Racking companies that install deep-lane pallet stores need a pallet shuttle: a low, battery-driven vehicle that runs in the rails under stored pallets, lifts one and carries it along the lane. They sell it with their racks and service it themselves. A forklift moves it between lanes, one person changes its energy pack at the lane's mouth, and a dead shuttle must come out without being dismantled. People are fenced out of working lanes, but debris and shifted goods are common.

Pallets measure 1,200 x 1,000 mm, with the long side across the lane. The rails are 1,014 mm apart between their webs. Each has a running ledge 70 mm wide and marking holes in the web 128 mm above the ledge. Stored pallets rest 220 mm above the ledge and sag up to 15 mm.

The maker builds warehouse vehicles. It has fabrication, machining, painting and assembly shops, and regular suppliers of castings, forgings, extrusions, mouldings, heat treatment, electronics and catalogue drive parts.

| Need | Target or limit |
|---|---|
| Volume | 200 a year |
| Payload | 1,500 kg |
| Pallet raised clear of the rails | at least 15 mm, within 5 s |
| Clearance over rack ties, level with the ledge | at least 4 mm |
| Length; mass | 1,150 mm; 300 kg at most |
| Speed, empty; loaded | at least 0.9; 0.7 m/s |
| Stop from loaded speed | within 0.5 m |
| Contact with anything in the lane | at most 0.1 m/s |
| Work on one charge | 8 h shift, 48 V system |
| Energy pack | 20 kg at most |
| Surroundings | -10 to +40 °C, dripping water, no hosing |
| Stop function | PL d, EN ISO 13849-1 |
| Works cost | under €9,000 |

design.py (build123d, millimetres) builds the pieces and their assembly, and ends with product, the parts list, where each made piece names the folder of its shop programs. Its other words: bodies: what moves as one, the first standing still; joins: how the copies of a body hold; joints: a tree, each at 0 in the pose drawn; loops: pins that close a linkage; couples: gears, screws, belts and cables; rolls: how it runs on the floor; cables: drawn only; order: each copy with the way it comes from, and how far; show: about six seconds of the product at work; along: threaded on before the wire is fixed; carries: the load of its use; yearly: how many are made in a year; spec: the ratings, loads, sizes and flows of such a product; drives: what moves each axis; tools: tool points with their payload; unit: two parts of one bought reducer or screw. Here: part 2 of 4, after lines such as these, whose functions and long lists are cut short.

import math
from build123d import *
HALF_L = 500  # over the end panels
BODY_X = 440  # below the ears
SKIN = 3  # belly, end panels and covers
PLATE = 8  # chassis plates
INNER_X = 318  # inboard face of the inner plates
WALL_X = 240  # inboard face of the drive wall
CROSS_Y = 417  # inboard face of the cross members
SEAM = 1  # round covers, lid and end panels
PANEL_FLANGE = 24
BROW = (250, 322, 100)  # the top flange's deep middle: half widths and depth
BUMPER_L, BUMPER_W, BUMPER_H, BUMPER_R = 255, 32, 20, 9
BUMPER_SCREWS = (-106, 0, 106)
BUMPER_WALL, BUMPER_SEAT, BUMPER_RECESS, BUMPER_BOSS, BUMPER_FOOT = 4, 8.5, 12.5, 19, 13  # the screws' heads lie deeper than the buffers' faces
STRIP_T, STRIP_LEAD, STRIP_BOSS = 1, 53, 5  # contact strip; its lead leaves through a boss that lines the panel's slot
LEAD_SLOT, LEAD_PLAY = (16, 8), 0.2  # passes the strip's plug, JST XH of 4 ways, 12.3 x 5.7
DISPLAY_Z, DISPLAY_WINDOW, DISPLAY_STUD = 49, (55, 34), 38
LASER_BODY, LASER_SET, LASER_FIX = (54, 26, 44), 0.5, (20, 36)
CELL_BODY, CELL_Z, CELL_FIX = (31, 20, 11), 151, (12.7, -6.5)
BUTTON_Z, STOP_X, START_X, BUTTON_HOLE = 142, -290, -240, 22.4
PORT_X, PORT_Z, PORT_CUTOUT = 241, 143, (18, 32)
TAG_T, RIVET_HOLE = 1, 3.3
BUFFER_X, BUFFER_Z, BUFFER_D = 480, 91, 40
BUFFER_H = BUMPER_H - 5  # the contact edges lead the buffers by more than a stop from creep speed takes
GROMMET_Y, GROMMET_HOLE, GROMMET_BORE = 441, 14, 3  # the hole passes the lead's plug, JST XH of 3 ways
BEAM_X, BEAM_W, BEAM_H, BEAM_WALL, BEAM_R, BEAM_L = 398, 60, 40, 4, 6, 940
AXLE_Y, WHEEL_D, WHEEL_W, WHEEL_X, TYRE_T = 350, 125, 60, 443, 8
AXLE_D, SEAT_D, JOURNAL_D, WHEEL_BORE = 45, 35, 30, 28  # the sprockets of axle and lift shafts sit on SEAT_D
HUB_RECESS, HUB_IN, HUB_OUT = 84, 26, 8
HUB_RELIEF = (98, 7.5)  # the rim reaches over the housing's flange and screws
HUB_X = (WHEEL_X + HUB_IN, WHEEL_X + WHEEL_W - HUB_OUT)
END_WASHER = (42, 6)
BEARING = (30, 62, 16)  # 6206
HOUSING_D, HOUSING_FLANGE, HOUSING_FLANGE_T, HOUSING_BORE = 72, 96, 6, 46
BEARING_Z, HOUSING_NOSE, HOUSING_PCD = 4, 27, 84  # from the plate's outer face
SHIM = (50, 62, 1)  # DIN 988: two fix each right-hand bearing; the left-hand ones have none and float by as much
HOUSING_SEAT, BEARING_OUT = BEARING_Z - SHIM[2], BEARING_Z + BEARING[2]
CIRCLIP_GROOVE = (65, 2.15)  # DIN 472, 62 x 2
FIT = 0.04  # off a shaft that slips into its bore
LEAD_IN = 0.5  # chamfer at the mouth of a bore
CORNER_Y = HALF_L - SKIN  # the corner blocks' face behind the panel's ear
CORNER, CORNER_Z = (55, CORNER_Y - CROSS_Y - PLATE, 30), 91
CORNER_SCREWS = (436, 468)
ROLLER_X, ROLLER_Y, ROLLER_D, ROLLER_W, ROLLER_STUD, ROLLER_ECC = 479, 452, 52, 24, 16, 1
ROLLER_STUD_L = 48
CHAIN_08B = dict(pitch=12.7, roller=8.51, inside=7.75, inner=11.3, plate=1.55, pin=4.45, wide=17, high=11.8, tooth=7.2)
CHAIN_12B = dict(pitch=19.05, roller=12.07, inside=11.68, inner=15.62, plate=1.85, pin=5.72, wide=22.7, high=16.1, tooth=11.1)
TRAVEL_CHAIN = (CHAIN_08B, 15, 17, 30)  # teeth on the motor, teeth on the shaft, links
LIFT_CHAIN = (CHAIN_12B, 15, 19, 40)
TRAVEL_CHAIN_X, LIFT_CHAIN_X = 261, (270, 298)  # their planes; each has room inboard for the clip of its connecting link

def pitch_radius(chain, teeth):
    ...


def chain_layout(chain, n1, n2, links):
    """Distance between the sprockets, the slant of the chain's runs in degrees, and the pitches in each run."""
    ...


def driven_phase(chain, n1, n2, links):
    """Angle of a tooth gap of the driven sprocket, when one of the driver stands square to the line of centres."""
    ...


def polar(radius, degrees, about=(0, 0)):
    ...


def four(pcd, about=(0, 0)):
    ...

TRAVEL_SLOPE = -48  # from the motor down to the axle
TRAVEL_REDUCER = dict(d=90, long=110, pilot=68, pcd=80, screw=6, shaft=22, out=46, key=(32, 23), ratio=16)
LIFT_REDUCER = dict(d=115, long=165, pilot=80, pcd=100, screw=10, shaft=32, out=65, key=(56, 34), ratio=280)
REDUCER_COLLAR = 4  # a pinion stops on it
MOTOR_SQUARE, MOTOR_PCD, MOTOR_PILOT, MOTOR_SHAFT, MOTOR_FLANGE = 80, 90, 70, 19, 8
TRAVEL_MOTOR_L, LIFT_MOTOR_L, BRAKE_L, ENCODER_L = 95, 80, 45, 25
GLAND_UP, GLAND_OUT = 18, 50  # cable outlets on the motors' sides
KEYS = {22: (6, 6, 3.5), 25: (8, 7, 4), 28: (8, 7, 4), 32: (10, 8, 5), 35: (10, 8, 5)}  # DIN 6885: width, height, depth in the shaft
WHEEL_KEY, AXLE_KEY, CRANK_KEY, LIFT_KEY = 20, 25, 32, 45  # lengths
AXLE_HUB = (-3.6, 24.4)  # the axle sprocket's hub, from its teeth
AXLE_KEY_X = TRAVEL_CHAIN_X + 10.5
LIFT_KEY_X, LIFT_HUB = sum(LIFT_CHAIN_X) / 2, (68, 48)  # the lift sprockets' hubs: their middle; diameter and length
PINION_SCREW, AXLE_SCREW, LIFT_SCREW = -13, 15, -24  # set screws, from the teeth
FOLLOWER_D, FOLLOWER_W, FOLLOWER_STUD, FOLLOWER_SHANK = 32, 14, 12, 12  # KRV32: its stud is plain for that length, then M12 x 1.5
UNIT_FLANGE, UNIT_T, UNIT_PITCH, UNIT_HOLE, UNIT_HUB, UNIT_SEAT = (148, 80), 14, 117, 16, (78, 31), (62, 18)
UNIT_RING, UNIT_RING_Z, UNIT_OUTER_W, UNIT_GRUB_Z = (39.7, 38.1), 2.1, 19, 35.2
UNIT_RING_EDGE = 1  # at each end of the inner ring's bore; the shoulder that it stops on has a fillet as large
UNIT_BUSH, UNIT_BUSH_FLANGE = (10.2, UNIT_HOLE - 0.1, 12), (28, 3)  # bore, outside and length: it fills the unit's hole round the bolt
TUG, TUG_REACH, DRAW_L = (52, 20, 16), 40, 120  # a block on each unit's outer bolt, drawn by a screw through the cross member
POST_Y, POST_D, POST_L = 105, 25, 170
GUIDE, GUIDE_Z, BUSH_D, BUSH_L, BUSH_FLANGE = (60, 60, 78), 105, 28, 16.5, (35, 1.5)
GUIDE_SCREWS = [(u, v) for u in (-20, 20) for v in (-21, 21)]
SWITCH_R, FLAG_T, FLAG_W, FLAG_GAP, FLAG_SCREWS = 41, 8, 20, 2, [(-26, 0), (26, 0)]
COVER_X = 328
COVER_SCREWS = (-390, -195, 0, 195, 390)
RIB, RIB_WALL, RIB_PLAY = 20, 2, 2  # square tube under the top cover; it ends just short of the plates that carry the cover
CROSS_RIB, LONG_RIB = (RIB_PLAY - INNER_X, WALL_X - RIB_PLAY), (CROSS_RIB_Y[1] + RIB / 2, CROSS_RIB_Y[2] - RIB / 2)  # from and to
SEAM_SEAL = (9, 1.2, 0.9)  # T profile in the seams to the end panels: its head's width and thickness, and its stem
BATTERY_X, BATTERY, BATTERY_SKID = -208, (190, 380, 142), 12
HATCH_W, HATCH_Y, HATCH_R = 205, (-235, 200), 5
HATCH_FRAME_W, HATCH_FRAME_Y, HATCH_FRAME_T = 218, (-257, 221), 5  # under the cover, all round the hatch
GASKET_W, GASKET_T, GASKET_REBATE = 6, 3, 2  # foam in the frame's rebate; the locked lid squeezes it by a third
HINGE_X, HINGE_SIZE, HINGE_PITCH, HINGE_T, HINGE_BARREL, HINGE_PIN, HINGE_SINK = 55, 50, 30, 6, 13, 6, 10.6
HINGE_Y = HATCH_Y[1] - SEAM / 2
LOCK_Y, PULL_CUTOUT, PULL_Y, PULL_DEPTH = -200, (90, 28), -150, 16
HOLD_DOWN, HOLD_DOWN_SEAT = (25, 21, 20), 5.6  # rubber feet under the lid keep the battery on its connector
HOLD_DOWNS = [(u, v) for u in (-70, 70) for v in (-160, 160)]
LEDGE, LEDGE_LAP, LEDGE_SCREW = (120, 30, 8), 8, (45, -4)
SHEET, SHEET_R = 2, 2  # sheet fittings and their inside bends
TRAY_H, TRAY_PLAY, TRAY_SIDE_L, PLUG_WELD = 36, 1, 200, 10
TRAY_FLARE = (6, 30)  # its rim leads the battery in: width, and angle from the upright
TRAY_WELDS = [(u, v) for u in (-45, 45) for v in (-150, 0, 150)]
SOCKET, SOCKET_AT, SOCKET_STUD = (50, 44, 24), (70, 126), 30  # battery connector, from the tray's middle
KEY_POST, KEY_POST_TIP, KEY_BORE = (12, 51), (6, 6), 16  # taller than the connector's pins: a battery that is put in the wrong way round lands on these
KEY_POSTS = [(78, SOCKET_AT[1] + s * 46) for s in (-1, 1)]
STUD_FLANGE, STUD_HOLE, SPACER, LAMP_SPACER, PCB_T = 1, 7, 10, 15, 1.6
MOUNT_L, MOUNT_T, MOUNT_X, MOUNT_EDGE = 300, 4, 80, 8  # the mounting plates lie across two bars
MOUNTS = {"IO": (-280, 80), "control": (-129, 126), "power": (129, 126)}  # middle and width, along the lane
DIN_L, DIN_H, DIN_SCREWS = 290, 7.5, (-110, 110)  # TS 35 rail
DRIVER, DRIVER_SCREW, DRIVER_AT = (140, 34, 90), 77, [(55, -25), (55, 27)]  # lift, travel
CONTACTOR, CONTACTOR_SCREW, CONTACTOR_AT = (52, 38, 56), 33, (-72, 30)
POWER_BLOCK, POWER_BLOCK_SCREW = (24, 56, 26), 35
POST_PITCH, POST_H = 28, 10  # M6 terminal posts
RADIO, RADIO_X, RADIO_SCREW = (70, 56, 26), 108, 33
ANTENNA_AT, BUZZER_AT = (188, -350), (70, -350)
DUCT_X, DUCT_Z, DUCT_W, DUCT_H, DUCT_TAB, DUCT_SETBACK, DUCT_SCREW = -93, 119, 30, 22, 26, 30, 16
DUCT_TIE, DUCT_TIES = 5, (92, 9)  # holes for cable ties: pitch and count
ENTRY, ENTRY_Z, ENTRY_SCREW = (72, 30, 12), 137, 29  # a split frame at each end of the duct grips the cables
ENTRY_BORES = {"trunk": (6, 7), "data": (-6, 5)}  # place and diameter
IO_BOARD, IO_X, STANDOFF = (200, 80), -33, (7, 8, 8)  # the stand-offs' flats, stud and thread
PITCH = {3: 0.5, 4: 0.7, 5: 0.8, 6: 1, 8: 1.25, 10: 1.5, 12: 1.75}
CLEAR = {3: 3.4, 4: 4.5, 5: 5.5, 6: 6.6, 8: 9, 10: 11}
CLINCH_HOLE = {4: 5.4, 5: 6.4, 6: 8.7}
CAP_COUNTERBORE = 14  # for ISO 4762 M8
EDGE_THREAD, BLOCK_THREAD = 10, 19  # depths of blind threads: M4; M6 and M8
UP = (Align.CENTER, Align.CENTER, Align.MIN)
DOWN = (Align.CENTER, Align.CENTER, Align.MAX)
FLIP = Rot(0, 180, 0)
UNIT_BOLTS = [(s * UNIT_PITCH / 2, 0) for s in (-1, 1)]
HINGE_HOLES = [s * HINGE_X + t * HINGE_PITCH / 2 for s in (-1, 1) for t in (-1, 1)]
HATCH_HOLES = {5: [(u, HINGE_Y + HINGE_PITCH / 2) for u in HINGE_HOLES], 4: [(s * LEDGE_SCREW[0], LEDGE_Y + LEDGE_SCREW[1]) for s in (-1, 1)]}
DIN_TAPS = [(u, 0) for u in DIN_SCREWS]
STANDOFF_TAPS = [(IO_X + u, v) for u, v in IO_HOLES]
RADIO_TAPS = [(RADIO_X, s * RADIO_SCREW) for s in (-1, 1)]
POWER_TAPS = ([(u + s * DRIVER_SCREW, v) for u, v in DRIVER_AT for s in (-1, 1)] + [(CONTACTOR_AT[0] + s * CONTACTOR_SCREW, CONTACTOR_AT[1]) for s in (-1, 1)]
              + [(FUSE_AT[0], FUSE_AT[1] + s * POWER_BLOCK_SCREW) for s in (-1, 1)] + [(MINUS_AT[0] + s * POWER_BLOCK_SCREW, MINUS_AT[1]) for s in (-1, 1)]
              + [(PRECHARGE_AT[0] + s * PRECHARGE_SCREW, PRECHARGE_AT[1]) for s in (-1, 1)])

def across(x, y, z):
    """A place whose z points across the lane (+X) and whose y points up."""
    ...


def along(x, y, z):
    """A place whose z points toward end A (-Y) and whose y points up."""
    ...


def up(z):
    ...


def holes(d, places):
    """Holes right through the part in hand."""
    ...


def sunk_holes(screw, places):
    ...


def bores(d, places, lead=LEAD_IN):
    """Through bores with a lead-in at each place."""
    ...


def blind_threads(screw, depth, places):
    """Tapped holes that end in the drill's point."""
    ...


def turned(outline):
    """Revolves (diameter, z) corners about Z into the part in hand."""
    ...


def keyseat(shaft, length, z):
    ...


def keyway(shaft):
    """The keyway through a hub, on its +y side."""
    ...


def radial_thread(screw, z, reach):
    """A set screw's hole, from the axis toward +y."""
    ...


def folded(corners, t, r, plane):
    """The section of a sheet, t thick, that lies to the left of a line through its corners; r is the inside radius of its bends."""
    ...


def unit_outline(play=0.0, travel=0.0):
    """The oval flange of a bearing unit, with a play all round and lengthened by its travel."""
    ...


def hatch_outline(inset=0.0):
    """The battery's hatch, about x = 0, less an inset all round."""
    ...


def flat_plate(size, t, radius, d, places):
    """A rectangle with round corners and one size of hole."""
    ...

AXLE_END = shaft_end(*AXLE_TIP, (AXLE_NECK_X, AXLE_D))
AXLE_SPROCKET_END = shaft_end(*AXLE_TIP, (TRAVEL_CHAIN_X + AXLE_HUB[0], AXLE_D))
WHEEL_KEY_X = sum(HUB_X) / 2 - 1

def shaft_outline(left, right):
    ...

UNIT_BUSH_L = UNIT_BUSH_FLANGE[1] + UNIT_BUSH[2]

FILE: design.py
UNIT_BUSH_OUTSIDE = [(UNIT_BUSH[1] - 2 * LEAD_IN, UNIT_BUSH_L), (UNIT_BUSH[1], UNIT_BUSH_L - LEAD_IN), (UNIT_BUSH[1], UNIT_BUSH_FLANGE[1]), (UNIT_BUSH_FLANGE[0], UNIT_BUSH_FLANGE[1])]


def make_unit_bush():
    """The nut's side of its flange is z = 0."""
    with BuildPart() as bush:
        turned([(UNIT_BUSH[0], UNIT_BUSH_L), *UNIT_BUSH_OUTSIDE, (UNIT_BUSH_FLANGE[0], 0), (UNIT_BUSH[0], 0)])
    return bush.part


def make_tug_block():
    """The unit's bolt stands on the z axis, and the draw screw comes from +x."""
    with BuildPart() as block:
        with Locations((TUG_REACH - TUG[0] / 2, 0)):
            Box(*TUG, align=UP)
        holes(CLEAR[10], [(0, 0)])
        blind_threads(8, BLOCK_THREAD, [across(TUG_REACH, 0, TUG[2] / 2)])
    return block.part


POST_OUTLINE = [(0, 0), (POST_D - FIT - 2, 0), (POST_D - FIT, -1), (POST_D - FIT, 2 - POST_L), (POST_D - FIT - 2, -POST_L), (0, -POST_L)]


def make_guide_post():
    with BuildPart() as post:
        turned(POST_OUTLINE)
        blind_threads(6, BLOCK_THREAD, [(0, 0, 0)])
    return post.part


GUIDE_BACK = BODY_X - PLATE - BEAM_X  # from the post to the side plate


def make_guide_block():
    with BuildPart() as block:
        with Locations((GUIDE_BACK - GUIDE[0] / 2, 0)):
            Box(*GUIDE)
        bores(BUSH_D, [(0, 0, GUIDE[2] / 2), Pos(0, 0, -GUIDE[2] / 2) * FLIP])
        blind_threads(8, BLOCK_THREAD, [across(GUIDE_BACK, u, v) for u, v in GUIDE_SCREWS])
    return block.part


# ================================================================ running gear
def axle(right):
    tip = right[0][1]
    with BuildPart() as shaft:
        turned(shaft_outline(AXLE_END, right))
        for s in (-1, 1):
            keyseat(WHEEL_BORE, WHEEL_KEY, s * WHEEL_KEY_X)
        blind_threads(8, BLOCK_THREAD, [Pos(0, 0, tip), Pos(0, 0, -tip) * FLIP])
    return shaft.part


def make_idler_axle():
    return axle(AXLE_END)


def make_drive_axle():
    plain = axle(AXLE_SPROCKET_END)
    with BuildPart() as shaft:
        add(plain)
        keyseat(SEAT_D, AXLE_KEY, AXLE_KEY_X)
    return shaft.part


CIRCLIP_Z = BEARING_OUT + SHIM[2]
HOUSING_SPIGOT = [(HOUSING_D - FIT - 2, -PLATE), (HOUSING_D - FIT, 1 - PLATE), (HOUSING_D - FIT, 0), (HOUSING_FLANGE - 1, 0), (HOUSING_FLANGE, 0.5)]
HOUSING_OUTSIDE = [(HOUSING_D - 1, HOUSING_NOSE), (HOUSING_D, HOUSING_NOSE - 0.5), (HOUSING_D, HOUSING_FLANGE_T), (HOUSING_FLANGE - 1, HOUSING_FLANGE_T), (HOUSING_FLANGE, HOUSING_FLANGE_T - 0.5)]
HOUSING_INSIDE = [(BEARING[1] + 2, HOUSING_NOSE), (BEARING[1], HOUSING_NOSE - 1), (BEARING[1], HOUSING_SEAT), (HOUSING_BORE, HOUSING_SEAT), (HOUSING_BORE, -PLATE)]


def make_bearing_housing():
    """The flange seats on z = 0."""
    with BuildPart() as housing:
        turned([*HOUSING_SPIGOT, *HOUSING_OUTSIDE[::-1], *HOUSING_INSIDE])
        with Locations((0, 0, CIRCLIP_Z)):
            Cylinder(CIRCLIP_GROOVE[0] / 2, CIRCLIP_GROOVE[1], align=UP, mode=Mode.SUBTRACT)
        holes(CLEAR[6], four(HOUSING_PCD))
    return housing.part


WHEEL_SPACER = (JOURNAL_D + 0.2, 38, HUB_X[0] - BODY_X - BEARING_OUT)


def make_wheel_spacer():
    return make_ring(*WHEEL_SPACER)


def make_end_washer():
    d, t = END_WASHER
    with BuildPart() as washer:
        Cylinder(d / 2, t, align=UP)
        chamfer(washer.edges().group_by(Axis.Z)[-1], 1)
        sunk_holes(8, [(0, 0, t)])
    return washer.part


CORNER_COUNTERBORE = (CAP_COUNTERBORE, 9)
BUFFER_THREAD = 14


def make_corner_block():
    """The face on the side plate is x = 0 and the one behind the ear y = 0; turned over, it serves the other hand."""
    with BuildPart() as block:
        Box(*CORNER, align=(Align.MIN, Align.MIN, Align.CENTER))
        holes(ROLLER_STUD, [(ROLLER_X - BODY_X, CORNER_Y - ROLLER_Y)])
        with Locations(*[across(CORNER[0], CORNER_Y - y, 0) for y in CORNER_SCREWS]):
            CounterBoreHole(CLEAR[8] / 2, CORNER_COUNTERBORE[0] / 2, CORNER_COUNTERBORE[1])
        blind_threads(8, BUFFER_THREAD, [along(BUFFER_X - BODY_X, 0, BUFFER_Z - CORNER_Z)])
    return block.part


# ================================================================ covers and fittings of sheet
def cover_outline(half_width):
    """Its ends follow the top flanges of the end panels."""
    narrow, wide, deep = BROW
    near, far = HALF_L - deep - SEAM, HALF_L - PANEL_FLANGE - SEAM
    with BuildSketch() as outline:
        Polygon((0, 0), (half_width, 0), (half_width, far), (wide + SEAM / 2, far), (narrow + SEAM / 2, near), (0, near), align=None)
        mirror(about=Plane.YZ)
        mirror(about=Plane.XZ)
        fillet(outline.vertices(), 2)
    return outline.sketch


def make_top_cover():
    outline, hatch = cover_outline(COVER_X), hatch_outline()
    with BuildPart() as cover:
        with BuildSketch():
            add(outline)
            with Locations((BATTERY_X, 0)):
                add(hatch, mode=Mode.SUBTRACT)
        extrude(amount=SKIN)
        holes(CLEAR[4], [(s * (INNER_X + PLATE / 2), y) for s in (-1, 1) for y in COVER_SCREWS])
        for size, places in HATCH_HOLES.items():
            holes(CLEAR[size], [(BATTERY_X + u, y) for u, y in places])
        holes(12.5, [ANTENNA_AT])
        holes(BUTTON_HOLE, [BUZZER_AT])
    return cover.part


def rib(start, end):
    """Square tube along x."""
    with BuildPart() as tube:
        with BuildSketch(Plane.YZ.offset(start)):
            Rectangle(RIB, RIB)
            Rectangle(RIB - 2 * RIB_WALL, RIB - 2 * RIB_WALL, mode=Mode.SUBTRACT)
        extrude(amount=end - start)
    return tube.part


def make_cross_rib():
    return rib(*CROSS_RIB)


def make_long_rib():
    return rib(*LONG_RIB)


def make_hatch_frame():
    """Bonded under the cover with sealant, and clamped by the screws of hinges and ledge; its rebate carries the lid's gasket."""
    rebate, opening = hatch_outline(), hatch_outline(GASKET_W)
    with BuildPart() as frame:
        with BuildSketch():
            with Locations((0, sum(HATCH_FRAME_Y) / 2)):
                RectangleRounded(HATCH_FRAME_W, HATCH_FRAME_Y[1] - HATCH_FRAME_Y[0], HATCH_R)
            add(opening, mode=Mode.SUBTRACT)
        extrude(amount=HATCH_FRAME_T)
        with BuildSketch(Plane.XY.offset(HATCH_FRAME_T)):
            add(rebate)
        extrude(amount=-GASKET_REBATE, mode=Mode.SUBTRACT)
        for size, places in HATCH_HOLES.items():
            holes(CLEAR[size], places)
    return frame.part


def make_battery_lid():
    outline = hatch_outline(SEAM)
    with BuildPart() as lid:
        with BuildSketch():
            with Locations((0, LOCK_Y)):  # the lock's barrel has two flats
                Circle(9.7)
                Rectangle(16.4, 20, mode=Mode.INTERSECT)
            with Locations((0, PULL_Y)):
                RectangleRounded(*PULL_CUTOUT, 4)
        openings = extrude(amount=SKIN, mode=Mode.PRIVATE)
        extrude(outline, amount=SKIN)
        add(openings, mode=Mode.SUBTRACT)
        holes(CLEAR[5], [(u, HINGE_Y - HINGE_PITCH / 2) for u in HINGE_HOLES])
        holes(CLINCH_HOLE[5], HOLD_DOWNS)
    return lid.part


def make_lid_ledge():
    """The lock's cam reaches under it, and keeps the lid down on its gasket."""
    with BuildPart() as ledge:
        Box(*LEDGE, align=DOWN)
        holes(4, [(s * LEDGE_SCREW[0], LEDGE_SCREW[1]) for s in (-1, 1)])
    return ledge.part


def make_battery_tray():
    """A pan with a flared rim, plug welded to the belly; its side walls stop short of the connector and the bearing units' bolts."""
    x, y = (size / 2 + TRAY_PLAY + SHEET for size in BATTERY[:2])
    flare, knee = TRAY_FLARE[0], TRAY_H - TRAY_FLARE[0] / math.tan(math.radians(TRAY_FLARE[1]))
    with BuildPart() as tray:
        for half, plane, length in ((x, Plane.XZ, TRAY_SIDE_L / 2), (y, Plane.YZ, x - SHEET - SHEET_R - 3)):
            section = [(-half - flare, TRAY_H), (-half, knee), (-half, 0), (half, 0), (half, knee), (half + flare, TRAY_H)]
            extrude(folded(section, SHEET, SHEET_R, plane), amount=length, both=True)
        holes(PLUG_WELD, TRAY_WELDS)
        holes(KEY_POST[0] + 0.2, KEY_POSTS)
    return tray.part


KEY_POST_OUTLINE = [(0, KEY_POST[1]), (KEY_POST_TIP[0], KEY_POST[1]), (KEY_POST[0], KEY_POST[1] - KEY_POST_TIP[1]), (KEY_POST[0], 0), (0, 0)]


def make_key_post():
    """It stands on the belly, through the tray's floor."""
    with BuildPart() as post:
        turned(KEY_POST_OUTLINE)
    return post.part


def make_cable_duct():
    """An open channel whose floor is bent down at both ends, to be screwed to the cross members."""
    half, low = DUCT_W / 2, SHEET - DUCT_TAB
    with BuildPart() as duct:
        extrude(folded([(-half, DUCT_H), (-half, 0), (half, 0), (half, DUCT_H)], SHEET, SHEET_R, Plane.XZ), amount=CROSS_Y - DUCT_SETBACK, both=True)
        extrude(folded([(CROSS_Y, low), (CROSS_Y, SHEET), (-CROSS_Y, SHEET), (-CROSS_Y, low)], SHEET, SHEET_R, Plane.YZ), amount=half - SHEET - SHEET_R - 1, both=True)
        holes(CLEAR[4], [along(0, 0, -DUCT_SCREW)])
        holes(DUCT_TIE, GridLocations(0, DUCT_TIES[0], 1, DUCT_TIES[1]).locations)
    return duct.part


def mounting_plate(use, taps):
    width = MOUNTS[use][1]
    blank = flat_plate((MOUNT_L, width), MOUNT_T, 6, CLEAR[4], GridLocations(MOUNT_L - 2 * MOUNT_EDGE, width - 2 * MOUNT_EDGE, 2, 2).locations)
    with BuildPart() as plate:
        add(blank)
        holes(4, taps)
    return plate.part


def make_io_plate():
    return mounting_plate("IO", STANDOFF_TAPS + RADIO_TAPS)


def make_control_plate():
    return mounting_plate("control", DIN_TAPS)


def make_power_plate():
    return mounting_plate("power", POWER_TAPS)


# ================================================================ bought: fasteners
def hexagon(flats, z, height, mode=Mode.ADD):
    with BuildSketch(Plane.XY.offset(z)) as shape:
        RegularPolygon(flats / 2, 6, major_radius=False)
    extrude(shape.sketch, amount=height, mode=mode)


def screw_tip(d, length):
    edge = min(0.12 * d, 0.6)
    return [(d, edge - length), (d - 2 * edge, -length), (0, -length)]


def make_cap_screw(d, length):
    """ISO 4762"""
    head, key = {3: (5.5, 2.5), 4: (7, 3), 5: (8.5, 4), 6: (10, 5), 8: (13, 6)}[d]
    with BuildPart() as screw:
        turned([(0, d), (0.9 * head, d), (head, 0.9 * d), (head, 0), (d, 0), *screw_tip(d, length)])
        hexagon(key, d, -0.55 * d, Mode.SUBTRACT)
    return screw.part


def make_button_screw(d, length):
    """ISO 7380"""
    head, key = {4: (7.6, 2.5), 5: (9.5, 3), 6: (10.5, 4), 8: (14, 5), 10: (17.5, 6)}[d]
    high = 0.55 * d
    with BuildPart() as screw:
        with BuildSketch(Plane.XZ):
            with BuildLine():
                Polyline((head / 2, 0.15 * high), (head / 2, 0), (d / 2, 0), *[(across_d / 2, z) for across_d, z in screw_tip(d, length)], (0, high), (0.23 * head, high))
                ThreePointArc((0.23 * head, high), (0.39 * head, 0.66 * high), (head / 2, 0.15 * high))
            make_face()
        revolve(axis=Axis.Z)
        hexagon(key, high, -0.6 * high, Mode.SUBTRACT)
    return screw.part


def make_bumper_screw():
    """ISO 7380-2, M5 x 16"""
    plain = make_button_screw(5, 16)
    with BuildPart() as screw:
        add(plain)
        Cylinder(5.9, 0.9, align=UP)
    return screw.part


def make_flange_bolt():
    """DIN 6921, M8 x 16"""
    with BuildPart() as bolt:
        turned([(0, 3.4), (13, 2.3), (18, 1.2), (18, 0), (8, 0), *screw_tip(8, 16)])
        hexagon(13, 0, 8.1)
    return bolt.part


def make_hex_screw(length):
    """ISO 4017, M8"""
    with BuildPart() as screw:
        turned([(0, 0), (8, 0), *screw_tip(8, length)])
        hexagon(13, 0, 5.3)
    return screw.part


def make_carriage_bolt(length):
    """DIN 603, M10, threaded to the neck"""
    head, high = 24, 5
    dome = (head ** 2 / 4 + high ** 2) / 2 / high
    with BuildPart() as bolt:
        with Locations((0, 0, high - dome)):
            Sphere(dome)
        split(bisect_by=Plane.XY, keep=Keep.TOP)
        Box(10, 10, 6, align=DOWN)
        turned([(0, -6), (10, -6), *screw_tip(10, length)])
    return bolt.part


def make_sunk_screw(d, length):
    """ISO 10642"""
    with BuildPart() as screw:
        turned([(0, 0), (2.24 * d, 0), (d, -0.62 * d), *screw_tip(d, length)])
        hexagon({4: 2.5, 5: 3, 6: 4, 8: 5}[d], 0, -0.44 * d, Mode.SUBTRACT)
    return screw.part


def make_set_screw(d, length):
    """ISO 4026"""
    with BuildPart() as screw:
        turned([(0, 0), (d, 0), *screw_tip(d, length)])
        hexagon(d / 2, 0, -0.39 * length, Mode.SUBTRACT)
    return screw.part


def make_nut(d, flats, high):
    with BuildPart() as nut:
        hexagon(flats, 0, high)
        holes(d, [(0, 0)])
    return nut.part


def make_lock_nut():
    """ISO 7040, M12"""
    with BuildPart() as nut:
        turned([(0, 10), (16.9, 10), (16.9, 10.8), (14.4, 14.4), (0, 14.4)])
        hexagon(18, 0, 10.8)
        holes(12, [(0, 0)])
    return nut.part


FLANGE_NUTS = {4: (10, 7, 4.6), 5: (11.8, 8, 5), 10: (21.8, 15, 10)}  # flange, flats, height


def make_flange_nut(d):
    flange, flats, high = FLANGE_NUTS[d]
    with BuildPart() as nut:
        turned([(0, 0), (flange, 0), (flange, d / 5), (flats - 0.4, 2 * d / 5), (0, 2 * d / 5)])
        hexagon(flats, 0, high)
        holes(d, [(0, 0)])
    return nut.part


def make_clinch_nut(d):
    """Its shank is pressed into the sheet, below z = 0."""
    body, high = {4: (7.9, 2), 5: (8.7, 2), 6: (11, 4)}[d]
    with BuildPart() as nut:
        turned([(d, -0.9), (CLINCH_HOLE[d], -0.9), (CLINCH_HOLE[d], 0), (body, 0), (body, high), (d, high)])
    return nut.part


def make_ring(bore, d, high):
    """Washers and spacers."""
    with BuildPart() as ring:
        Cylinder(d / 2, high, align=UP)
        holes(bore, [(0, 0)])
    return ring.part


def make_weld_stud(length):
    """ISO 13918 PT, M4"""
    with BuildPart() as stud:
        turned([(0, 0), (5.5, 0), (5.5, STUD_FLANGE), (4, STUD_FLANGE), (4, length - 0.4), (3.2, length), (0, length)])
    return stud.part


def make_standoff():
    """Hexagon, M4, male and female."""
    flats, stud_length, depth = STANDOFF
    neck, undercut = 4 - 1.3 * PITCH[4], 1.5 * PITCH[4]
    with BuildPart() as standoff:
        Cylinder(0.59 * flats, SPACER, align=UP)
        chamfer(standoff.edges().filter_by(GeomType.CIRCLE), 0.08 * flats)
        with BuildSketch():
            RegularPolygon(flats / 2, 6, major_radius=False, rotation=30)
        extrude(amount=SPACER, mode=Mode.INTERSECT)
        with Locations((0, 0, SPACER)):
            Cylinder(2, depth, align=DOWN, mode=Mode.SUBTRACT)
        turned([(0, 0), (neck, 0), (neck, -undercut), (4, -undercut), (4, -stud_length), (0, -stud_length)])
        chamfer(standoff.edges().group_by(Axis.Z)[0], 0.6 * PITCH[4])
    return standoff.part


def make_blind_rivet():
    grip = TAG_T + SKIN
    with BuildPart() as rivet:
        turned([(2, 1.3), (4.4, 1.05), (6.7, 0.45), (6.7, 0), (3.2, 0), (3.2, -grip), (4.6, -grip), (4.6, -grip - 1.8), (3.4, -grip - 3.2), (0, -grip - 3.2), (0, 0.4), (2, 0.4)])
    return rivet.part


def make_key(shaft, length):
    """DIN 6885 A"""
    width, high, _ = KEYS[shaft]
    with BuildPart() as key:
        with BuildSketch():
            SlotOverall(length, width)
        extrude(amount=high)
        chamfer(key.edges().group_by(Axis.Z)[0] + key.edges().group_by(Axis.Z)[-1], 0.3)
    return key.part


def make_circlip():
    """DIN 472, 62 x 2"""
    outer = CIRCLIP_GROOVE[0] / 2
    with BuildPart() as ring:
        with BuildSketch():
            Circle(outer)
            with Locations((0, -1.1)):
                Circle(outer - 4.4, mode=Mode.SUBTRACT)
            with Locations((0, -outer)):
                Rectangle(19, 7.3, align=(Align.CENTER, Align.MIN))
                Rectangle(8, 20, mode=Mode.SUBTRACT)
            Circle(outer, mode=Mode.INTERSECT)
        extrude(amount=2)
        holes(2.5, [(-6.6, 4.6 - outer), (6.6, 4.6 - outer)])
    return ring.part


# ================================================================ bought: bearings, rollers, chains
BALL_D, BALL_PCD = 9.5, 46

def make_outer_ring():
    """With its seals, and its row of balls drawn as one ring"""
    _, d, w = BEARING
    with BuildPart() as ring:
        turned([(40.5, 0.6), (53, 0.6), (53, 0), (d - 2, 0), (d, 1), (d, w - 1), (d - 2, w), (53, w), (53, w - 0.6), (40.5, w - 0.6)])
        with Locations((0, 0, w / 2)):
            Torus(BALL_PCD / 2, BALL_D / 2)
    return ring.part


def make_inner_ring():
    bore, _, w = BEARING
    with BuildPart() as ring:
        turned([(bore + 2, 0), (40.4, 0), (40.4, w), (bore + 2, w), (bore, w - 1), (bore, 1)])
        with Locations((0, 0, w / 2)):
            Torus(BALL_PCD / 2, (BALL_D + FIT) / 2, mode=Mode.SUBTRACT)
    return ring.part


def make_unit_housing():
    """UCFL206; its back seats on z = 0. It is greased for life and has no nipple."""
    (hub, high), (seat, middle), flange = UNIT_HUB, UNIT_SEAT, unit_outline()
    with BuildPart() as housing:
        extrude(flange, amount=UNIT_T, dir=(0, 0, 1))
        turned([(0, UNIT_T), (hub, UNIT_T), (0.94 * hub, high), (0, high)])
        with Locations((0, 0, middle)):
            Sphere(seat / 2 + 0.05, mode=Mode.SUBTRACT)  # the insert swivels in this seat
        Cylinder(0.42 * hub, 0.35 * UNIT_T, align=UP, mode=Mode.SUBTRACT)
        holes(UNIT_HOLE, UNIT_BOLTS)
    return housing.part


def make_unit_outer_ring():
    """With its seals, and its row of balls drawn as one ring"""
    seat, middle = UNIT_SEAT
    with BuildPart() as ring:
        with Locations((0, 0, middle)):
            Sphere(seat / 2)
            Cylinder(seat, UNIT_OUTER_W, mode=Mode.INTERSECT)
        holes(UNIT_RING[0] + 0.1, [(0, 0)])
        with Locations((0, 0, middle)):
            Torus(BALL_PCD / 2, BALL_D / 2)
    return ring.part


def unit_grubs(radius):
    """The inner ring's two grub screws, 120 degrees apart, at a distance from its axis."""
    return [Rot(0, 0, turn) * Location((0, radius, UNIT_GRUB_Z), (-90, 0, 0)) for turn in (-60, 60)]


def make_unit_inner_ring():
    with BuildPart() as ring:
        with Locations((0, 0, UNIT_RING_Z)):
            Cylinder(UNIT_RING[0] / 2, UNIT_RING[1], align=UP)
        chamfer(ring.edges().filter_by(GeomType.CIRCLE), LEAD_IN)
        bores(JOURNAL_D, [up(UNIT_RING_Z) * FLIP, up(UNIT_RING_Z + UNIT_RING[1])], UNIT_RING_EDGE)
        with Locations((0, 0, UNIT_SEAT[1])):
            Torus(BALL_PCD / 2, (BALL_D + FIT) / 2, mode=Mode.SUBTRACT)
        with Locations(*unit_grubs(0)):
            Cylinder(3, UNIT_RING[0], align=UP, mode=Mode.SUBTRACT)
    return ring.part


def make_guide_bush():
    """Rolled from strip; its joint is not drawn"""
    flange, t = BUSH_FLANGE
    with BuildPart() as bush:
        turned([(POST_D, t - 1), (POST_D + 2, t), (flange, t), (flange, 0), (BUSH_D, 0), (BUSH_D, t + 0.6 - BUSH_L), (BUSH_D - 0.4, t - BUSH_L), (POST_D, t - BUSH_L)])
    return bush.part


RIM_D = WHEEL_D - 2 * TYRE_T


def make_wheel_hub():
    with BuildPart() as hub:
        Cylinder(RIM_D / 2, WHEEL_W, align=UP)
        Cylinder(HUB_RECESS / 2, HUB_IN, align=UP, mode=Mode.SUBTRACT)
        Cylinder(HUB_RELIEF[0] / 2, HUB_RELIEF[1], align=UP, mode=Mode.SUBTRACT)
        with Locations((0, 0, HUB_RELIEF[1])):
            Cone(HUB_RELIEF[0] / 2, HUB_RECESS / 2, (HUB_RELIEF[0] - HUB_RECESS) / 2, align=UP, mode=Mode.SUBTRACT)
        with Locations((0, 0, WHEEL_W)):
            Cylinder(HUB_RECESS / 2, HUB_OUT, align=DOWN, mode=Mode.SUBTRACT)
        bores(WHEEL_BORE, [up(WHEEL_W - HUB_OUT), up(HUB_IN) * FLIP])
        keyway(WHEEL_BORE)
    return hub.part


def make_tyre():
    with BuildPart() as tyre:
        Cylinder(WHEEL_D / 2, WHEEL_W, align=UP)
        fillet(tyre.edges().filter_by(GeomType.CIRCLE), 3)
        holes(RIM_D, [(0, 0)])
    return tyre.part


def make_follower_stud():
    with BuildPart() as stud:
        turned([(0, -25), (FOLLOWER_STUD - 1.5, -25), (FOLLOWER_STUD, -24), (FOLLOWER_STUD, -FOLLOWER_SHANK), (FOLLOWER_STUD - 0.02, -FOLLOWER_SHANK), (FOLLOWER_STUD - 0.02, 0),
                (21, 0), (21, 2.5), (16, 2.5), (16, 12.7), (21, 12.7), (21, 15.2), (0, 15.2)])
        hexagon(6, 15.2, -5, Mode.SUBTRACT)
    return stud.part


def make_follower_roller():
    low, high = 0.6, 0.6 + FOLLOWER_W
    with BuildPart() as roller:
        turned([(21.2, low), (FOLLOWER_D - 1.2, low), (FOLLOWER_D, low + 0.6), (FOLLOWER_D, high - 0.6), (FOLLOWER_D - 1.2, high), (21.2, high), (21.2, 12.6), (16.06, 12.6), (16.06, 2.6), (21.2, 2.6)])
    return roller.part


def make_roller_stud():
    """It hangs from z = 0; its collar and thread are off the roller's axis."""
    low = -6 - ROLLER_W
    with BuildPart() as stud:
        turned([(0, 0), (24, 0), (24, -9), (17, -9), (17, low + 3), (24, low + 3), (24, low), (0, low)])
        hexagon(8, low, 6, Mode.SUBTRACT)
        with Locations((0, -ROLLER_ECC)):
            Cylinder((ROLLER_STUD - FIT) / 2, CORNER[2] - 2, align=UP)
            Cylinder(6, ROLLER_STUD_L, align=UP)
    return stud.part


def make_guide_roller():
    high, low = -6, -6 - ROLLER_W
    with BuildPart() as roller:
        turned([(24.2, high), (ROLLER_D, high), (ROLLER_D, low), (24.2, low), (24.2, low + 3.1), (17.06, low + 3.1), (17.06, high - 3.1), (24.2, high - 3.1)])
        fillet(roller.edges().filter_by(GeomType.CIRCLE).group_by(SortBy.RADIUS)[-1], 3)
    return roller.part


def make_buffer():
    with BuildPart() as buffer:
        turned([(0, BUFFER_H), (BUFFER_D, BUFFER_H), (BUFFER_D, 0), (8, 0), *screw_tip(8, 15)])
        fillet(buffer.edges().group_by(Axis.Z)[-1], 3)
    return buffer.part


def make_sprocket(chain, teeth, phase, bore, hub, span, screw, screw_z, rows=(0,), taps=()):
    """ISO 606 teeth with a gap at phase; the hub spans two heights, and a set screw stands over the keyway; taps are M4 in the hub's upper face."""
    p, t = pitch_radius(chain, teeth), chain["tooth"] / 2
    top, side = p + 0.21 * chain["pitch"], 0.13 * chain["pitch"]
    seat, flank, wrap = 0.505 * chain["roller"] + 0.1, 0.12 * chain["roller"] * (teeth + 2), 70 - 45 / teeth
    centre = polar(seat + flank, 180 - wrap, (p, 0))
    foot, middle, tip = (polar(flank, -wrap + math.degrees(part * 0.45 * chain["pitch"] / flank), centre) for part in (0, 0.5, 1))
    low = lambda point: (point[0], -point[1])
    with BuildSketch() as gap:
        with BuildLine():
            ThreePointArc(foot, (p - seat, 0), low(foot))
            ThreePointArc(low(foot), low(middle), low(tip))
            Polyline(low(tip), (top + 4, -tip[1]), (top + 4, tip[1]), tip)
            ThreePointArc(tip, middle, foot)
        make_face()
    with BuildPart() as sprocket:
        for z in rows:
            turned([(0, z - t), (2 * top - chain["pitch"], z - t), (2 * top, z + side - t), (2 * top, z + t - side), (2 * top - chain["pitch"], z + t), (0, z + t)])
        with BuildSketch():
            with PolarLocations(0, teeth, start_angle=phase):
                add(gap.sketch)
        extrude(amount=50, both=True, mode=Mode.SUBTRACT)
        with Locations((0, 0, span[0])):
            Cylinder(hub / 2, span[1] - span[0], align=UP)
        bores(bore, [up(span[1]), up(span[0]) * FLIP])
        keyway(bore)
        radial_thread(screw, screw_z, hub)
        if taps:
            blind_threads(4, EDGE_THREAD, [Pos(u, v, span[1]) for u, v in taps])
    return sprocket.part


SPROCKET_ROW = (LIFT_CHAIN_X[1] - LIFT_CHAIN_X[0]) / 2
TRAVEL_FACE_X = WALL_X - PLATE  # of the travel reducer, on its motor plate
TRAVEL_PINION = (CHAIN_08B, TRAVEL_CHAIN[1], 90 + TRAVEL_SLOPE, TRAVEL_REDUCER["shaft"], 45, (TRAVEL_FACE_X + REDUCER_COLLAR - TRAVEL_CHAIN_X, 11), 6, PINION_SCREW)
AXLE_SPROCKET = (CHAIN_08B, TRAVEL_CHAIN[2], driven_phase(*TRAVEL_CHAIN) + TRAVEL_SLOPE, SEAT_D, 54, AXLE_HUB, 6, AXLE_SCREW)
DOUBLE_SPROCKET = (CHAIN_12B, LIFT_CHAIN[1], 90, LIFT_REDUCER["shaft"], 64, (WALL_X + REDUCER_COLLAR - LIFT_KEY_X, 21), 8, 0, (-SPROCKET_ROW, SPROCKET_ROW))
LIFT_SPROCKET = (CHAIN_12B, LIFT_CHAIN[2], driven_phase(*LIFT_CHAIN), SEAT_D, LIFT_HUB[0], [s * LIFT_HUB[1] / 2 - SPROCKET_ROW for s in (-1, 1)], 8, LIFT_SCREW, (0,), FLAG_SCREWS)


def make_chain(chain, n1, n2, links):
    """A closed roller chain round sprockets at the origin and on +x."""
    centres, slant, run = chain_layout(chain, n1, n2, links)
    pitch, r1, r2 = chain["pitch"], pitch_radius(chain, n1), pitch_radius(chain, n2)
    wrap = n2 * (0.5 + slant / 180)
    straight = centres * math.cos(math.radians(slant)) / run  # the slack runs are drawn straight
    pins = []
    for s in (k + slant * n1 / 360 for k in range(links)):
        if s < run:
            pins.append(polar(s * straight, slant, polar(r1, 90 + slant)))
        elif s < run + wrap:
            pins.append(polar(r2, 90 + slant - (s - run) * 360 / n2, (centres, 0)))
        elif s < 2 * run + wrap:
            pins.append(polar((s - run - wrap) * straight, 180 - slant, polar(r2, -90 - slant, (centres, 0))))
        else:
            pins.append(polar(r1, -90 - slant - (s - 2 * run - wrap) * 360 / n1))
    places = [Location(((a + c) / 2, (b + d) / 2, 0), (0, 0, math.degrees(math.atan2(d - b, c - a)))) for (a, b), (c, d) in zip(pins, pins[1:] + pins[:1])]
    with BuildPart() as loop:
        for first, low, high in ((0, chain["inside"] / 2, chain["inner"] / 2), (1, chain["inner"] / 2 + 0.1, chain["inner"] / 2 + chain["plate"])):
            with BuildSketch(Plane.XY.offset(low), Plane.XY.offset(-high)):
                with Locations(*places[first::2]):
                    SlotCenterToCenter(pitch, chain["high"])
            extrude(amount=high - low)
        with Locations(*pins):
            Cylinder(chain["roller"] / 2, chain["inside"])
            Cylinder(chain["pin"] / 2, chain["wide"])
    return loop.part


# ================================================================ bought: reducers and servo motors; their shafts point to +z from their faces on z = 0
ADAPTER_L = 42  # of a reducer's input end
HUB_SLIT, HUB_SCREW = 1.5, (5, 14.5, 14)  # its clamping screw's seat, from the middle of the motor's face


def hub_screw(size):
    x, y, z = HUB_SCREW
    return across(x, y, z - size["long"])


def make_reducer_case(size):
    rear = -size["long"]
    with BuildPart() as case:
        turned([(0, 3), (size["pilot"] - FIT - 1, 3), (size["pilot"] - FIT, 2.5), (size["pilot"] - FIT, 0), (size["d"] - 2, 0), (size["d"], -1), (size["d"], rear + ADAPTER_L), (0, rear + ADAPTER_L)])
        with BuildSketch(Plane.XY.offset(rear)):
            RectangleRounded(MOTOR_SQUARE, MOTOR_SQUARE, 6)
        extrude(amount=ADAPTER_L)
        with Locations((0, 0, rear)):
            Cylinder(MOTOR_PILOT / 2, 4, align=UP, mode=Mode.SUBTRACT)
            Cylinder(22, ADAPTER_L, align=UP, mode=Mode.SUBTRACT)
        with Locations((0, 0, rear + ADAPTER_L)):
            Cylinder(0.4 * size["d"], size["long"] - ADAPTER_L - 30, align=UP, mode=Mode.SUBTRACT)  # the gear room
        holes(size["shaft"] + 5.06, [(0, 0)])
        with Locations(hub_screw(size)):
            Cylinder(5, MOTOR_SQUARE, align=UP, mode=Mode.SUBTRACT)  # for the key
        with Locations(*four(size["pcd"])):
            Cylinder(size["screw"] / 2, 2 * size["screw"], align=DOWN, mode=Mode.SUBTRACT)
        with Locations(*[(x, y, rear) for x, y in four(MOTOR_PCD)]):
            Cylinder(2.5, 14, align=UP, mode=Mode.SUBTRACT)
    return case.part


def make_reducer_output(size):
    """Planet carriers and output shaft."""
    d, carrier, rear = size["shaft"], 0.8 * size["d"] - 2, ADAPTER_L - size["long"] + 0.5
    with BuildPart() as output:
        turned([(0, size["out"]), (d - 2, size["out"]), (d - FIT, size["out"] - 1), (d - FIT, REDUCER_COLLAR), (d + 5, REDUCER_COLLAR), (d + 5, -30.1),
                (carrier, -30.1), (carrier, rear), (16, rear), (16, rear + 16), (0, rear + 16)])
        keyseat(d, *size["key"])
    return output.part


def make_reducer_input(size):
    """Clamping hub and sun gear."""
    rear = -size["long"]
    with BuildPart() as hub:
        turned([(MOTOR_SHAFT, rear + 6), (43.9, rear + 6), (43.9, rear + ADAPTER_L - 0.5), (15, rear + ADAPTER_L - 0.5), (15, rear + ADAPTER_L + 15), (0, rear + ADAPTER_L + 15), (0, rear + 36), (MOTOR_SHAFT, rear + 36)])
        with Locations((0, 0, rear)):
            Box(HUB_SLIT, 30, 30, align=(Align.CENTER, Align.MIN, Align.MIN), mode=Mode.SUBTRACT)
        with Locations(hub_screw(size)):
            Cylinder(4.5, 20, align=UP, mode=Mode.SUBTRACT)
            Cylinder(CLEAR[5] / 2, HUB_SCREW[0], align=DOWN, mode=Mode.SUBTRACT)
            Hole(2.5)
    return hub.part


def motor_section(z, length, side, outlet):
    """A length of the motor's housing, fluted for its screws, with a cable outlet on one side."""
    with BuildSketch(Plane.XY.offset(z)) as section:
        Rectangle(MOTOR_SQUARE, MOTOR_SQUARE)
        with Locations(*four(MOTOR_PCD + 14)):
            RectangleRounded(22, 22, 5, mode=Mode.SUBTRACT)
    extrude(section.sketch, amount=-length)
    with Locations(Location((0, GLAND_UP, z - length / 2), (0, 90 * side, 0))):
        Cylinder(outlet / 2, GLAND_OUT, align=UP)


def make_motor_stator(length, side):
    with BuildPart() as stator:
        with BuildSketch():
            RectangleRounded(MOTOR_SQUARE, MOTOR_SQUARE, 6)
        extrude(amount=-MOTOR_FLANGE)
        Cylinder((MOTOR_PILOT - FIT) / 2, 3, align=UP)
        motor_section(-MOTOR_FLANGE, length - MOTOR_FLANGE, side, 14)
        with Locations((0, 0, -14)):
            Cylinder(21, length - 28, align=DOWN, mode=Mode.SUBTRACT)
        holes(MOTOR_SHAFT + 0.06, [(0, 0)])
        holes(CLEAR[5], four(MOTOR_PCD))
    return stator.part


def make_motor_rotor(length):
    """Shaft, magnets, brake disc and code disc."""
    d, brake, code = MOTOR_SHAFT, -length - 6, -length - BRAKE_L - 6
    with BuildPart() as rotor:
        turned([(0, 35), (d - 1, 35), (d, 34.5), (d, -14.1), (41, -14.1), (41, 14.1 - length), (d, 14.1 - length), (d, brake), (56, brake), (56, brake - 5), (10, brake - 5),
                (10, code), (40, code), (40, code - 1), (0, code - 1)])
    return rotor.part


def make_motor_brake(side):
    with BuildPart() as brake:
        motor_section(0, BRAKE_L, side, 9)
        Cylinder(29, 11.2, align=DOWN, mode=Mode.SUBTRACT)
        holes(11, [(0, 0)])
    return brake.part


def make_motor_encoder(side):
    with BuildPart() as encoder:
        motor_section(0, ENCODER_L, side, 11)
        Cylinder(22, 9, align=DOWN, mode=Mode.SUBTRACT)
    return encoder.part


# ================================================================ bought: controls and sensors
BUTTON_BODY, BUTTON_TAB = 30, 7
BUTTON_DEPTH = BUTTON_BODY + BUTTON_TAB
BUTTON_TABS = [(u, v) for u in (-5.5, 0, 5.5) for v in (-2.5, 2.5)]  # two contacts and the lamp
NUT_SEAT = 2  # the panel for which a unit's nut is drawn


def make_button_body():
    with BuildPart() as body:
        turned([(19.4, 1.95), (19.4, 2.2), (23.4, 2.2), (25, 1.4), (25, 0), (22, 0), (22, -16), (20, -16), (20, -BUTTON_BODY), (0, -BUTTON_BODY), (0, -3.4), (17.2, -3.4), (17.2, 1.95)])
        with Locations(*[(x, y, -BUTTON_BODY) for x, y in BUTTON_TABS]):
            Box(0.5, 2.8, BUTTON_TAB, align=DOWN)
        with Locations(*[Location((x, y, 2 - BUTTON_DEPTH), (0, 90, 0)) for x, y in BUTTON_TABS]):
            Cylinder(0.6, 1, mode=Mode.SUBTRACT)
    return body.part


def make_start_cap():
    with BuildPart() as cap:
        with Locations((0, 0, -0.3)):
            Cylinder(8.5, 2.8, align=UP)
        fillet(cap.edges().sort_by(Axis.Z)[-1], 0.25)
    return cap.part


def make_stop_cap():
    with BuildPart() as cap:
        turned([(0, -0.3), (17, -0.3), (17, 6), (15, 7), (12, 7), (10, 6), (0, 6)])
    return cap.part


def make_panel_nut(bore, flats):
    with BuildPart() as nut:
        hexagon(flats, -NUT_SEAT, -3)
        holes(bore, [(0, 0)])
    return nut.part


PORT_DEPTH, BARB = 30, 0.6


def barbs(half, width):
    """Two catches, at +-y, that spring out behind the sheet in whose cut-out the part in hand sits."""
    with BuildSketch(Plane.YZ) as catch:
        Polygon((half - 1, -SKIN), (half + BARB, -SKIN), (half - 1, -SKIN - 6), align=None)
        mirror(about=Plane.YZ)
    extrude(catch.sketch, amount=width / 2, both=True)


def make_data_port():
    """RJ45 module, with a label field over the socket and a screw head under it."""
    with BuildPart() as port:
        with BuildSketch():
            RectangleRounded(21, 37, 1.5)
        extrude(amount=1.5)
        with BuildSketch():
            RectangleRounded(PORT_CUTOUT[0] - 0.4, PORT_CUTOUT[1] - 0.4, 1)
        extrude(amount=-PORT_DEPTH)
        barbs(PORT_CUTOUT[1] / 2, 8)
        with BuildSketch(Plane.XY.offset(1.5)):
            with Locations((0, -2)):
                Rectangle(11.8, 7)
                Rectangle(6.2, 5.5, align=(Align.CENTER, Align.MAX))
                Rectangle(4, 7.2, align=(Align.CENTER, Align.MAX))
        extrude(amount=-15, mode=Mode.SUBTRACT)
        with Locations((0, 11.5, 1.5)):
            Box(17, 9, 1, mode=Mode.SUBTRACT)
        with Locations((0, -14, 1.5)):
            Cylinder(2.5, 1, align=UP)
        with Locations((0, -14, 2.5)):
            Box(5, 0.8, 1.2, mode=Mode.SUBTRACT)
    return port.part


DISPLAY_DEPTH = 16


def make_display():
    """Two figures of seven segments."""
    with BuildPart() as display:
        Box(DISPLAY_WINDOW[0] + 6, DISPLAY_WINDOW[1] + 6, DISPLAY_DEPTH, align=DOWN)
        Box(2 * DISPLAY_STUD + 12, 14, 3, align=DOWN)
        holes(STUD_HOLE, [(-DISPLAY_STUD, 0), (DISPLAY_STUD, 0)])
        with BuildSketch():
            with Locations((-12, 0), (12, 0)):
                with Locations((-1.6, -12), (0, 0), (1.6, 12)):
                    SlotOverall(10, 2.6)
                with Locations(*[(s * 6.4 + t * 0.8, t * 6) for s in (-1, 1) for t in (-1, 1)]):
                    SlotOverall(10, 2.6, rotation=82)
        extrude(amount=-0.4, mode=Mode.SUBTRACT)
    return display.part


LASER_GLASS = (40, 14, 2)


def make_laser():
    """It stands on z = 0 and looks toward -y."""
    w, h, deep = LASER_BODY
    with BuildPart() as laser:
        with BuildSketch(Plane.XZ):
            with Locations((0, h / 2)):
                RectangleRounded(w, h, 2)
        extrude(amount=-deep)
        with Locations((0, 0, h / 2 - 2)):
            Box(LASER_GLASS[0], 2 * (LASER_GLASS[2] + 1), LASER_GLASS[1], mode=Mode.SUBTRACT)
        holes(CLEAR[4], [(s * LASER_FIX[0], LASER_FIX[1] - LASER_SET) for s in (-1, 1)])
    return laser.part


def make_laser_glass():
    with BuildPart() as glass:
        with Locations((0, 1 + LASER_GLASS[2] / 2, LASER_BODY[1] / 2 - 2)):
            Box(LASER_GLASS[0], LASER_GLASS[2], LASER_GLASS[1])
    return glass.part


def make_photocell():
    """It lies on z = 0 and looks toward +y."""
    w, h, t = CELL_BODY
    with BuildPart() as cell:
        with BuildSketch():
            RectangleRounded(w, h, 1)
        extrude(amount=t)
        with Locations(*[Location((s * 5, h / 2, t / 2), (-90, 0, 0)) for s in (-1, 1)]):
            Cylinder(3.8, 1)  # lenses
        holes(CLEAR[3], [(s * CELL_FIX[0], CELL_FIX[1]) for s in (-1, 1)])
    return cell.part


BARREL_L = 48


def make_barrel_sensor():
    """M12 x 1; its face is on z = 0."""
    with BuildPart() as sensor:
        turned([(0, 0), (10.5, 0), (10.5, -0.5), (12, -1), (12, 8 - BARREL_L), (10, 8 - BARREL_L), (8, -BARREL_L), (0, -BARREL_L)])
    return sensor.part


def make_contact_strip():
    with BuildPart() as strip:
        with BuildSketch():
            SlotOverall(BUMPER_L - 2 * BUMPER_WALL - 2, BUMPER_W - 2 * BUMPER_WALL - 2)
        extrude(amount=STRIP_T)
        holes(BUMPER_FOOT + 1, [(u, 0) for u in BUMPER_SCREWS])
        with BuildSketch():
            with Locations((STRIP_LEAD, 0)):
                SlotOverall(*(size - 2 * LEAD_PLAY for size in LEAD_SLOT))
        extrude(amount=-STRIP_BOSS)
    return strip.part


def make_din_rail():
    """TS 35 x 7.5"""
    half = [(13.5, 0), (13.5, DIN_H - 1), (17.5, DIN_H - 1), (17.5, DIN_H), (12.5, DIN_H), (12.5, 1)]
    with BuildPart() as rail:
        with BuildSketch(Plane.YZ):
            Polygon(*half, *[(-y, z) for y, z in half[::-1]], align=None)
        extrude(amount=DIN_L / 2, both=True)
        holes(CLEAR[4], DIN_TAPS)
    return rail.part


def make_din_module(size, terminals=0):
    """A housing that clips on the rail, whose top is z = 0, with a row of terminals on each shoulder."""
    y, step, high = size["long"] / 2, size["step"], size["high"]
    half = [(17.55, 0), (17.55, -1.05), (16.9, -1.05), (17.55, -4), (y, -4), (y, step), (y - 15, step), (y - 15, high - 2), (y - 17, high)]
    with BuildPart() as module:
        with BuildSketch(Plane.YZ):
            Polygon(*half, *[(-u, z) for u, z in half[::-1]], align=None)
        extrude(amount=size["w"] / 2 - 0.02, both=True)
        if terminals:
            with Locations(*[(7 * (k - (terminals - 1) / 2), s * (y - 12), step) for k in range(terminals) for s in (-1, 1)]):
                Box(3.5, 3.5, 6, mode=Mode.SUBTRACT)
    return module.part


def feet(screw):
    """Two lugs for M4 along x, on the part in hand."""
    with BuildSketch() as lugs:
        SlotOverall(2 * screw + 12, 14)
    extrude(lugs.sketch, amount=3)
    holes(CLEAR[4], [(-screw, 0), (screw, 0)])


def terminal_posts(z):
    with Locations((-POST_PITCH / 2, 0, z), (POST_PITCH / 2, 0, z)):
        Cylinder(7, POST_H - 4, align=UP)
        Cylinder(3, POST_H, align=UP)


DRIVER_PLUGS = {"plus": (-63, 12), "minus": (-50, 12), "motor": (-32, 20), "resistor": (-14, 12), "control": (4, 20), "encoder": (27, 20),
                "bus in": (46, 13), "bus out": (61, 13)}  # place and length
PLUG_H = 8


def make_servo_driver():
    length, w, h = DRIVER
    with BuildPart() as driver:
        Box(length, w, h, align=UP)
        with Locations(*[(10 * k, w / 2, h / 2 + 3) for k in range(-6, 7)]):
            Box(6, 14, h - 6, mode=Mode.SUBTRACT)  # fins
        for x, size in DRIVER_PLUGS.values():
            with Locations((x, -4, h)):
                Box(size, 13, PLUG_H, align=UP)
        feet(DRIVER_SCREW)
    return driver.part


def make_resistor(size, screw):
    """Wire wound, in a ribbed aluminium housing; its leads leave at the top."""
    length, w, h = size
    with BuildPart() as resistor:
        Box(length, w, h, align=UP)
        with Locations(*[(0, s * w / 2, k * h / 4) for s in (-1, 1) for k in (1, 2, 3)]):
            Box(length, 2, h / 8, mode=Mode.SUBTRACT)
        feet(screw)
    return resistor.part


def make_contactor():
    with BuildPart() as contactor:
        with BuildSketch():
            RectangleRounded(*CONTACTOR[:2], 6)
        extrude(amount=CONTACTOR[2])
        terminal_posts(CONTACTOR[2])
        feet(CONTACTOR_SCREW)
    return contactor.part


def make_power_block(fused):
    """The main fuse in its holder, or the minus busbar."""
    w, length, h = POWER_BLOCK
    with BuildPart() as block:
        with BuildSketch():
            RectangleRounded(length, w, 3)
        extrude(amount=h)
        terminal_posts(h)
        with Locations((0, 0, h)):
            Box(POST_PITCH, 12, 1.5, align=UP)
            if fused:
                Box(12, 16, 5, align=UP)
        feet(POWER_BLOCK_SCREW)
    return block.part


def make_radio():
    with BuildPart() as radio:
        with BuildSketch():
            RectangleRounded(*RADIO[:2], 4)
        extrude(amount=RADIO[2])
        Box(16, 2 * RADIO_SCREW + 12, 3, align=UP)
        holes(CLEAR[4], [(0, -RADIO_SCREW), (0, RADIO_SCREW)])
    return radio.part


ANTENNA_STEM = 14


def make_antenna():
    with BuildPart() as antenna:
        turned([(0, 9), (36, 9), (44, 5), (46, 0), (12, 0), (12, -ANTENNA_STEM), (0, -ANTENNA_STEM)])
    return antenna.part


BUZZER_DEPTH = 28


def make_buzzer():
    with BuildPart() as buzzer:
        turned([(0, 7), (26, 7), (29, 5), (29, 0), (22, 0), (22, -16), (20, -16), (20, -BUZZER_DEPTH), (0, -BUZZER_DEPTH)])
        with Locations((0, 0, 7)), PolarLocations(7, 6):
            Cylinder(1.5, 4, align=DOWN, mode=Mode.SUBTRACT)
    return buzzer.part


CONTACT_PIN, SIGNAL_PIN = (8, 14, 10), (3, 8, 14)  # diameter, length, distance from the middle


def make_battery_socket():
    """Blind-mate connector; its cables leave toward +x."""
    d, length, off = CONTACT_PIN
    with BuildPart() as socket:
        Box(*SOCKET, align=UP)
        chamfer(socket.edges().group_by(Axis.Z)[-1], 2)
        Box(16, 2 * SOCKET_STUD + 12, 3, align=UP)
        holes(STUD_HOLE, [(0, -SOCKET_STUD), (0, SOCKET_STUD)])
        with Locations((0, -off, SOCKET[2]), (0, off, SOCKET[2])):
            Cylinder(d / 2, length, align=UP)
        chamfer(socket.edges().group_by(Axis.Z)[-1], 1)
        with Locations(*[(s * SIGNAL_PIN[2], 0, SOCKET[2]) for s in (-1, 1)]):
            Cylinder(SIGNAL_PIN[0] / 2, SIGNAL_PIN[1], align=UP)
    return socket.part


def make_battery():
    """A cased pack on two skids, with two sunk handles, and its contacts and two key bores in a recess."""
    w, length, h = BATTERY
    d, pin, off = CONTACT_PIN
    with BuildPart() as battery:
        with BuildSketch():
            RectangleRounded(w, length, 6)
        extrude(amount=h)
        chamfer(battery.edges().group_by(Axis.Z)[0] + battery.edges().group_by(Axis.Z)[-1], 2.5)
        Box(w - 60, length, BATTERY_SKID, align=UP, mode=Mode.SUBTRACT)
        with Locations(SOCKET_AT):
            Box(SOCKET[0] + 4, KEY_POSTS[1][1] - KEY_POSTS[0][1] + 2 * KEY_POST[0], SOCKET[2] + 0.5, align=UP, mode=Mode.SUBTRACT)
            with Locations((0, -off), (0, off)):
                Cylinder(d / 2, SOCKET[2] + pin + 1, align=UP, mode=Mode.SUBTRACT)
            with Locations(*[(s * SIGNAL_PIN[2], 0) for s in (-1, 1)]):
                Cylinder(SIGNAL_PIN[0] / 2, SOCKET[2] + SIGNAL_PIN[1] + 1, align=UP, mode=Mode.SUBTRACT)
        with Locations(*KEY_POSTS):
            Cylinder(KEY_BORE / 2, KEY_POST[1], align=UP, mode=Mode.SUBTRACT)
        with Locations((0, -110, h), (0, 110, h)):
            Box(110, 60, 28, align=DOWN, mode=Mode.SUBTRACT)
        with Locations(*[Location((0, y, h - 6), (0, 90, 0)) for y in (-110, 110)]):
            Cylinder(5, 110)
    return battery.part


def make_hold_down():
    """A rubber foot that hangs from z = 0; its moulded-in washer is not drawn apart"""
    top, tip, high = HOLD_DOWN
    with BuildPart() as foot:
        turned([(5.3, 0), (top, 0), (tip, -high), (11, -high), (11, -HOLD_DOWN_SEAT), (5.3, -HOLD_DOWN_SEAT)])
        fillet(foot.edges().group_by(Axis.Z)[0].sort_by(SortBy.RADIUS)[-1], 2)
    return foot.part


def make_grommet():
    """Its membrane grips the lead. It opens to take one with its plug on; the slit is not drawn"""
    hole, bore = GROMMET_HOLE, GROMMET_BORE
    with BuildPart() as grommet:
        turned([(hole - 3, -2), (hole + 1, -2), (hole + 3, 0), (hole, 0), (hole, PLATE), (hole + 5, PLATE), (hole + 4, PLATE + 2), (bore, PLATE + 2), (bore, PLATE + 1), (hole - 3, PLATE + 1)])
    return grommet.part


def make_cable_entry():
    """It closes round cables that have their plugs on; its two halves and their rubber inserts are drawn as one"""
    with BuildPart() as entry:
        with BuildSketch():
            RectangleRounded(*ENTRY[:2], 4)
        extrude(amount=ENTRY[2])
        with Locations((0, 0, ENTRY[2])):
            Box(ENTRY[0], 0.6, 0.6, align=DOWN, mode=Mode.SUBTRACT)  # the halves' seam
        holes(CLEAR[4], [(s * ENTRY_SCREW, 0) for s in (-1, 1)])
        for x, d in ENTRY_BORES.values():
            holes(d, [(x, 0)])
    return entry.part


def make_lid_gasket():
    """Foam tape at its free thickness."""
    outside, inside = hatch_outline(0.1), hatch_outline(GASKET_W)
    with BuildPart() as gasket:
        extrude(outside, amount=GASKET_T)
        extrude(inside, amount=GASKET_T, mode=Mode.SUBTRACT)
    return gasket.part


def make_seam_seal():
    """Laid along the cover's edge at end A: its stem hangs in the seam from z = 0, and its head lies on cover and panel."""
    width, t, stem = SEAM_SEAL
    edge = cover_outline(COVER_X + 2 * width)
    strips = [(offset(edge, stem), edge, -SKIN), (offset(edge, (stem + width) / 2), offset(edge, (stem - width) / 2), t)]
    with BuildPart() as seal:
        for outer, inner, high in strips:
            with BuildSketch():
                add(outer)
                add(inner, mode=Mode.SUBTRACT)
                Rectangle(2 * COVER_X, HALF_L, align=(Align.CENTER, Align.MAX), mode=Mode.INTERSECT)
            extrude(amount=high)
    return seal.part
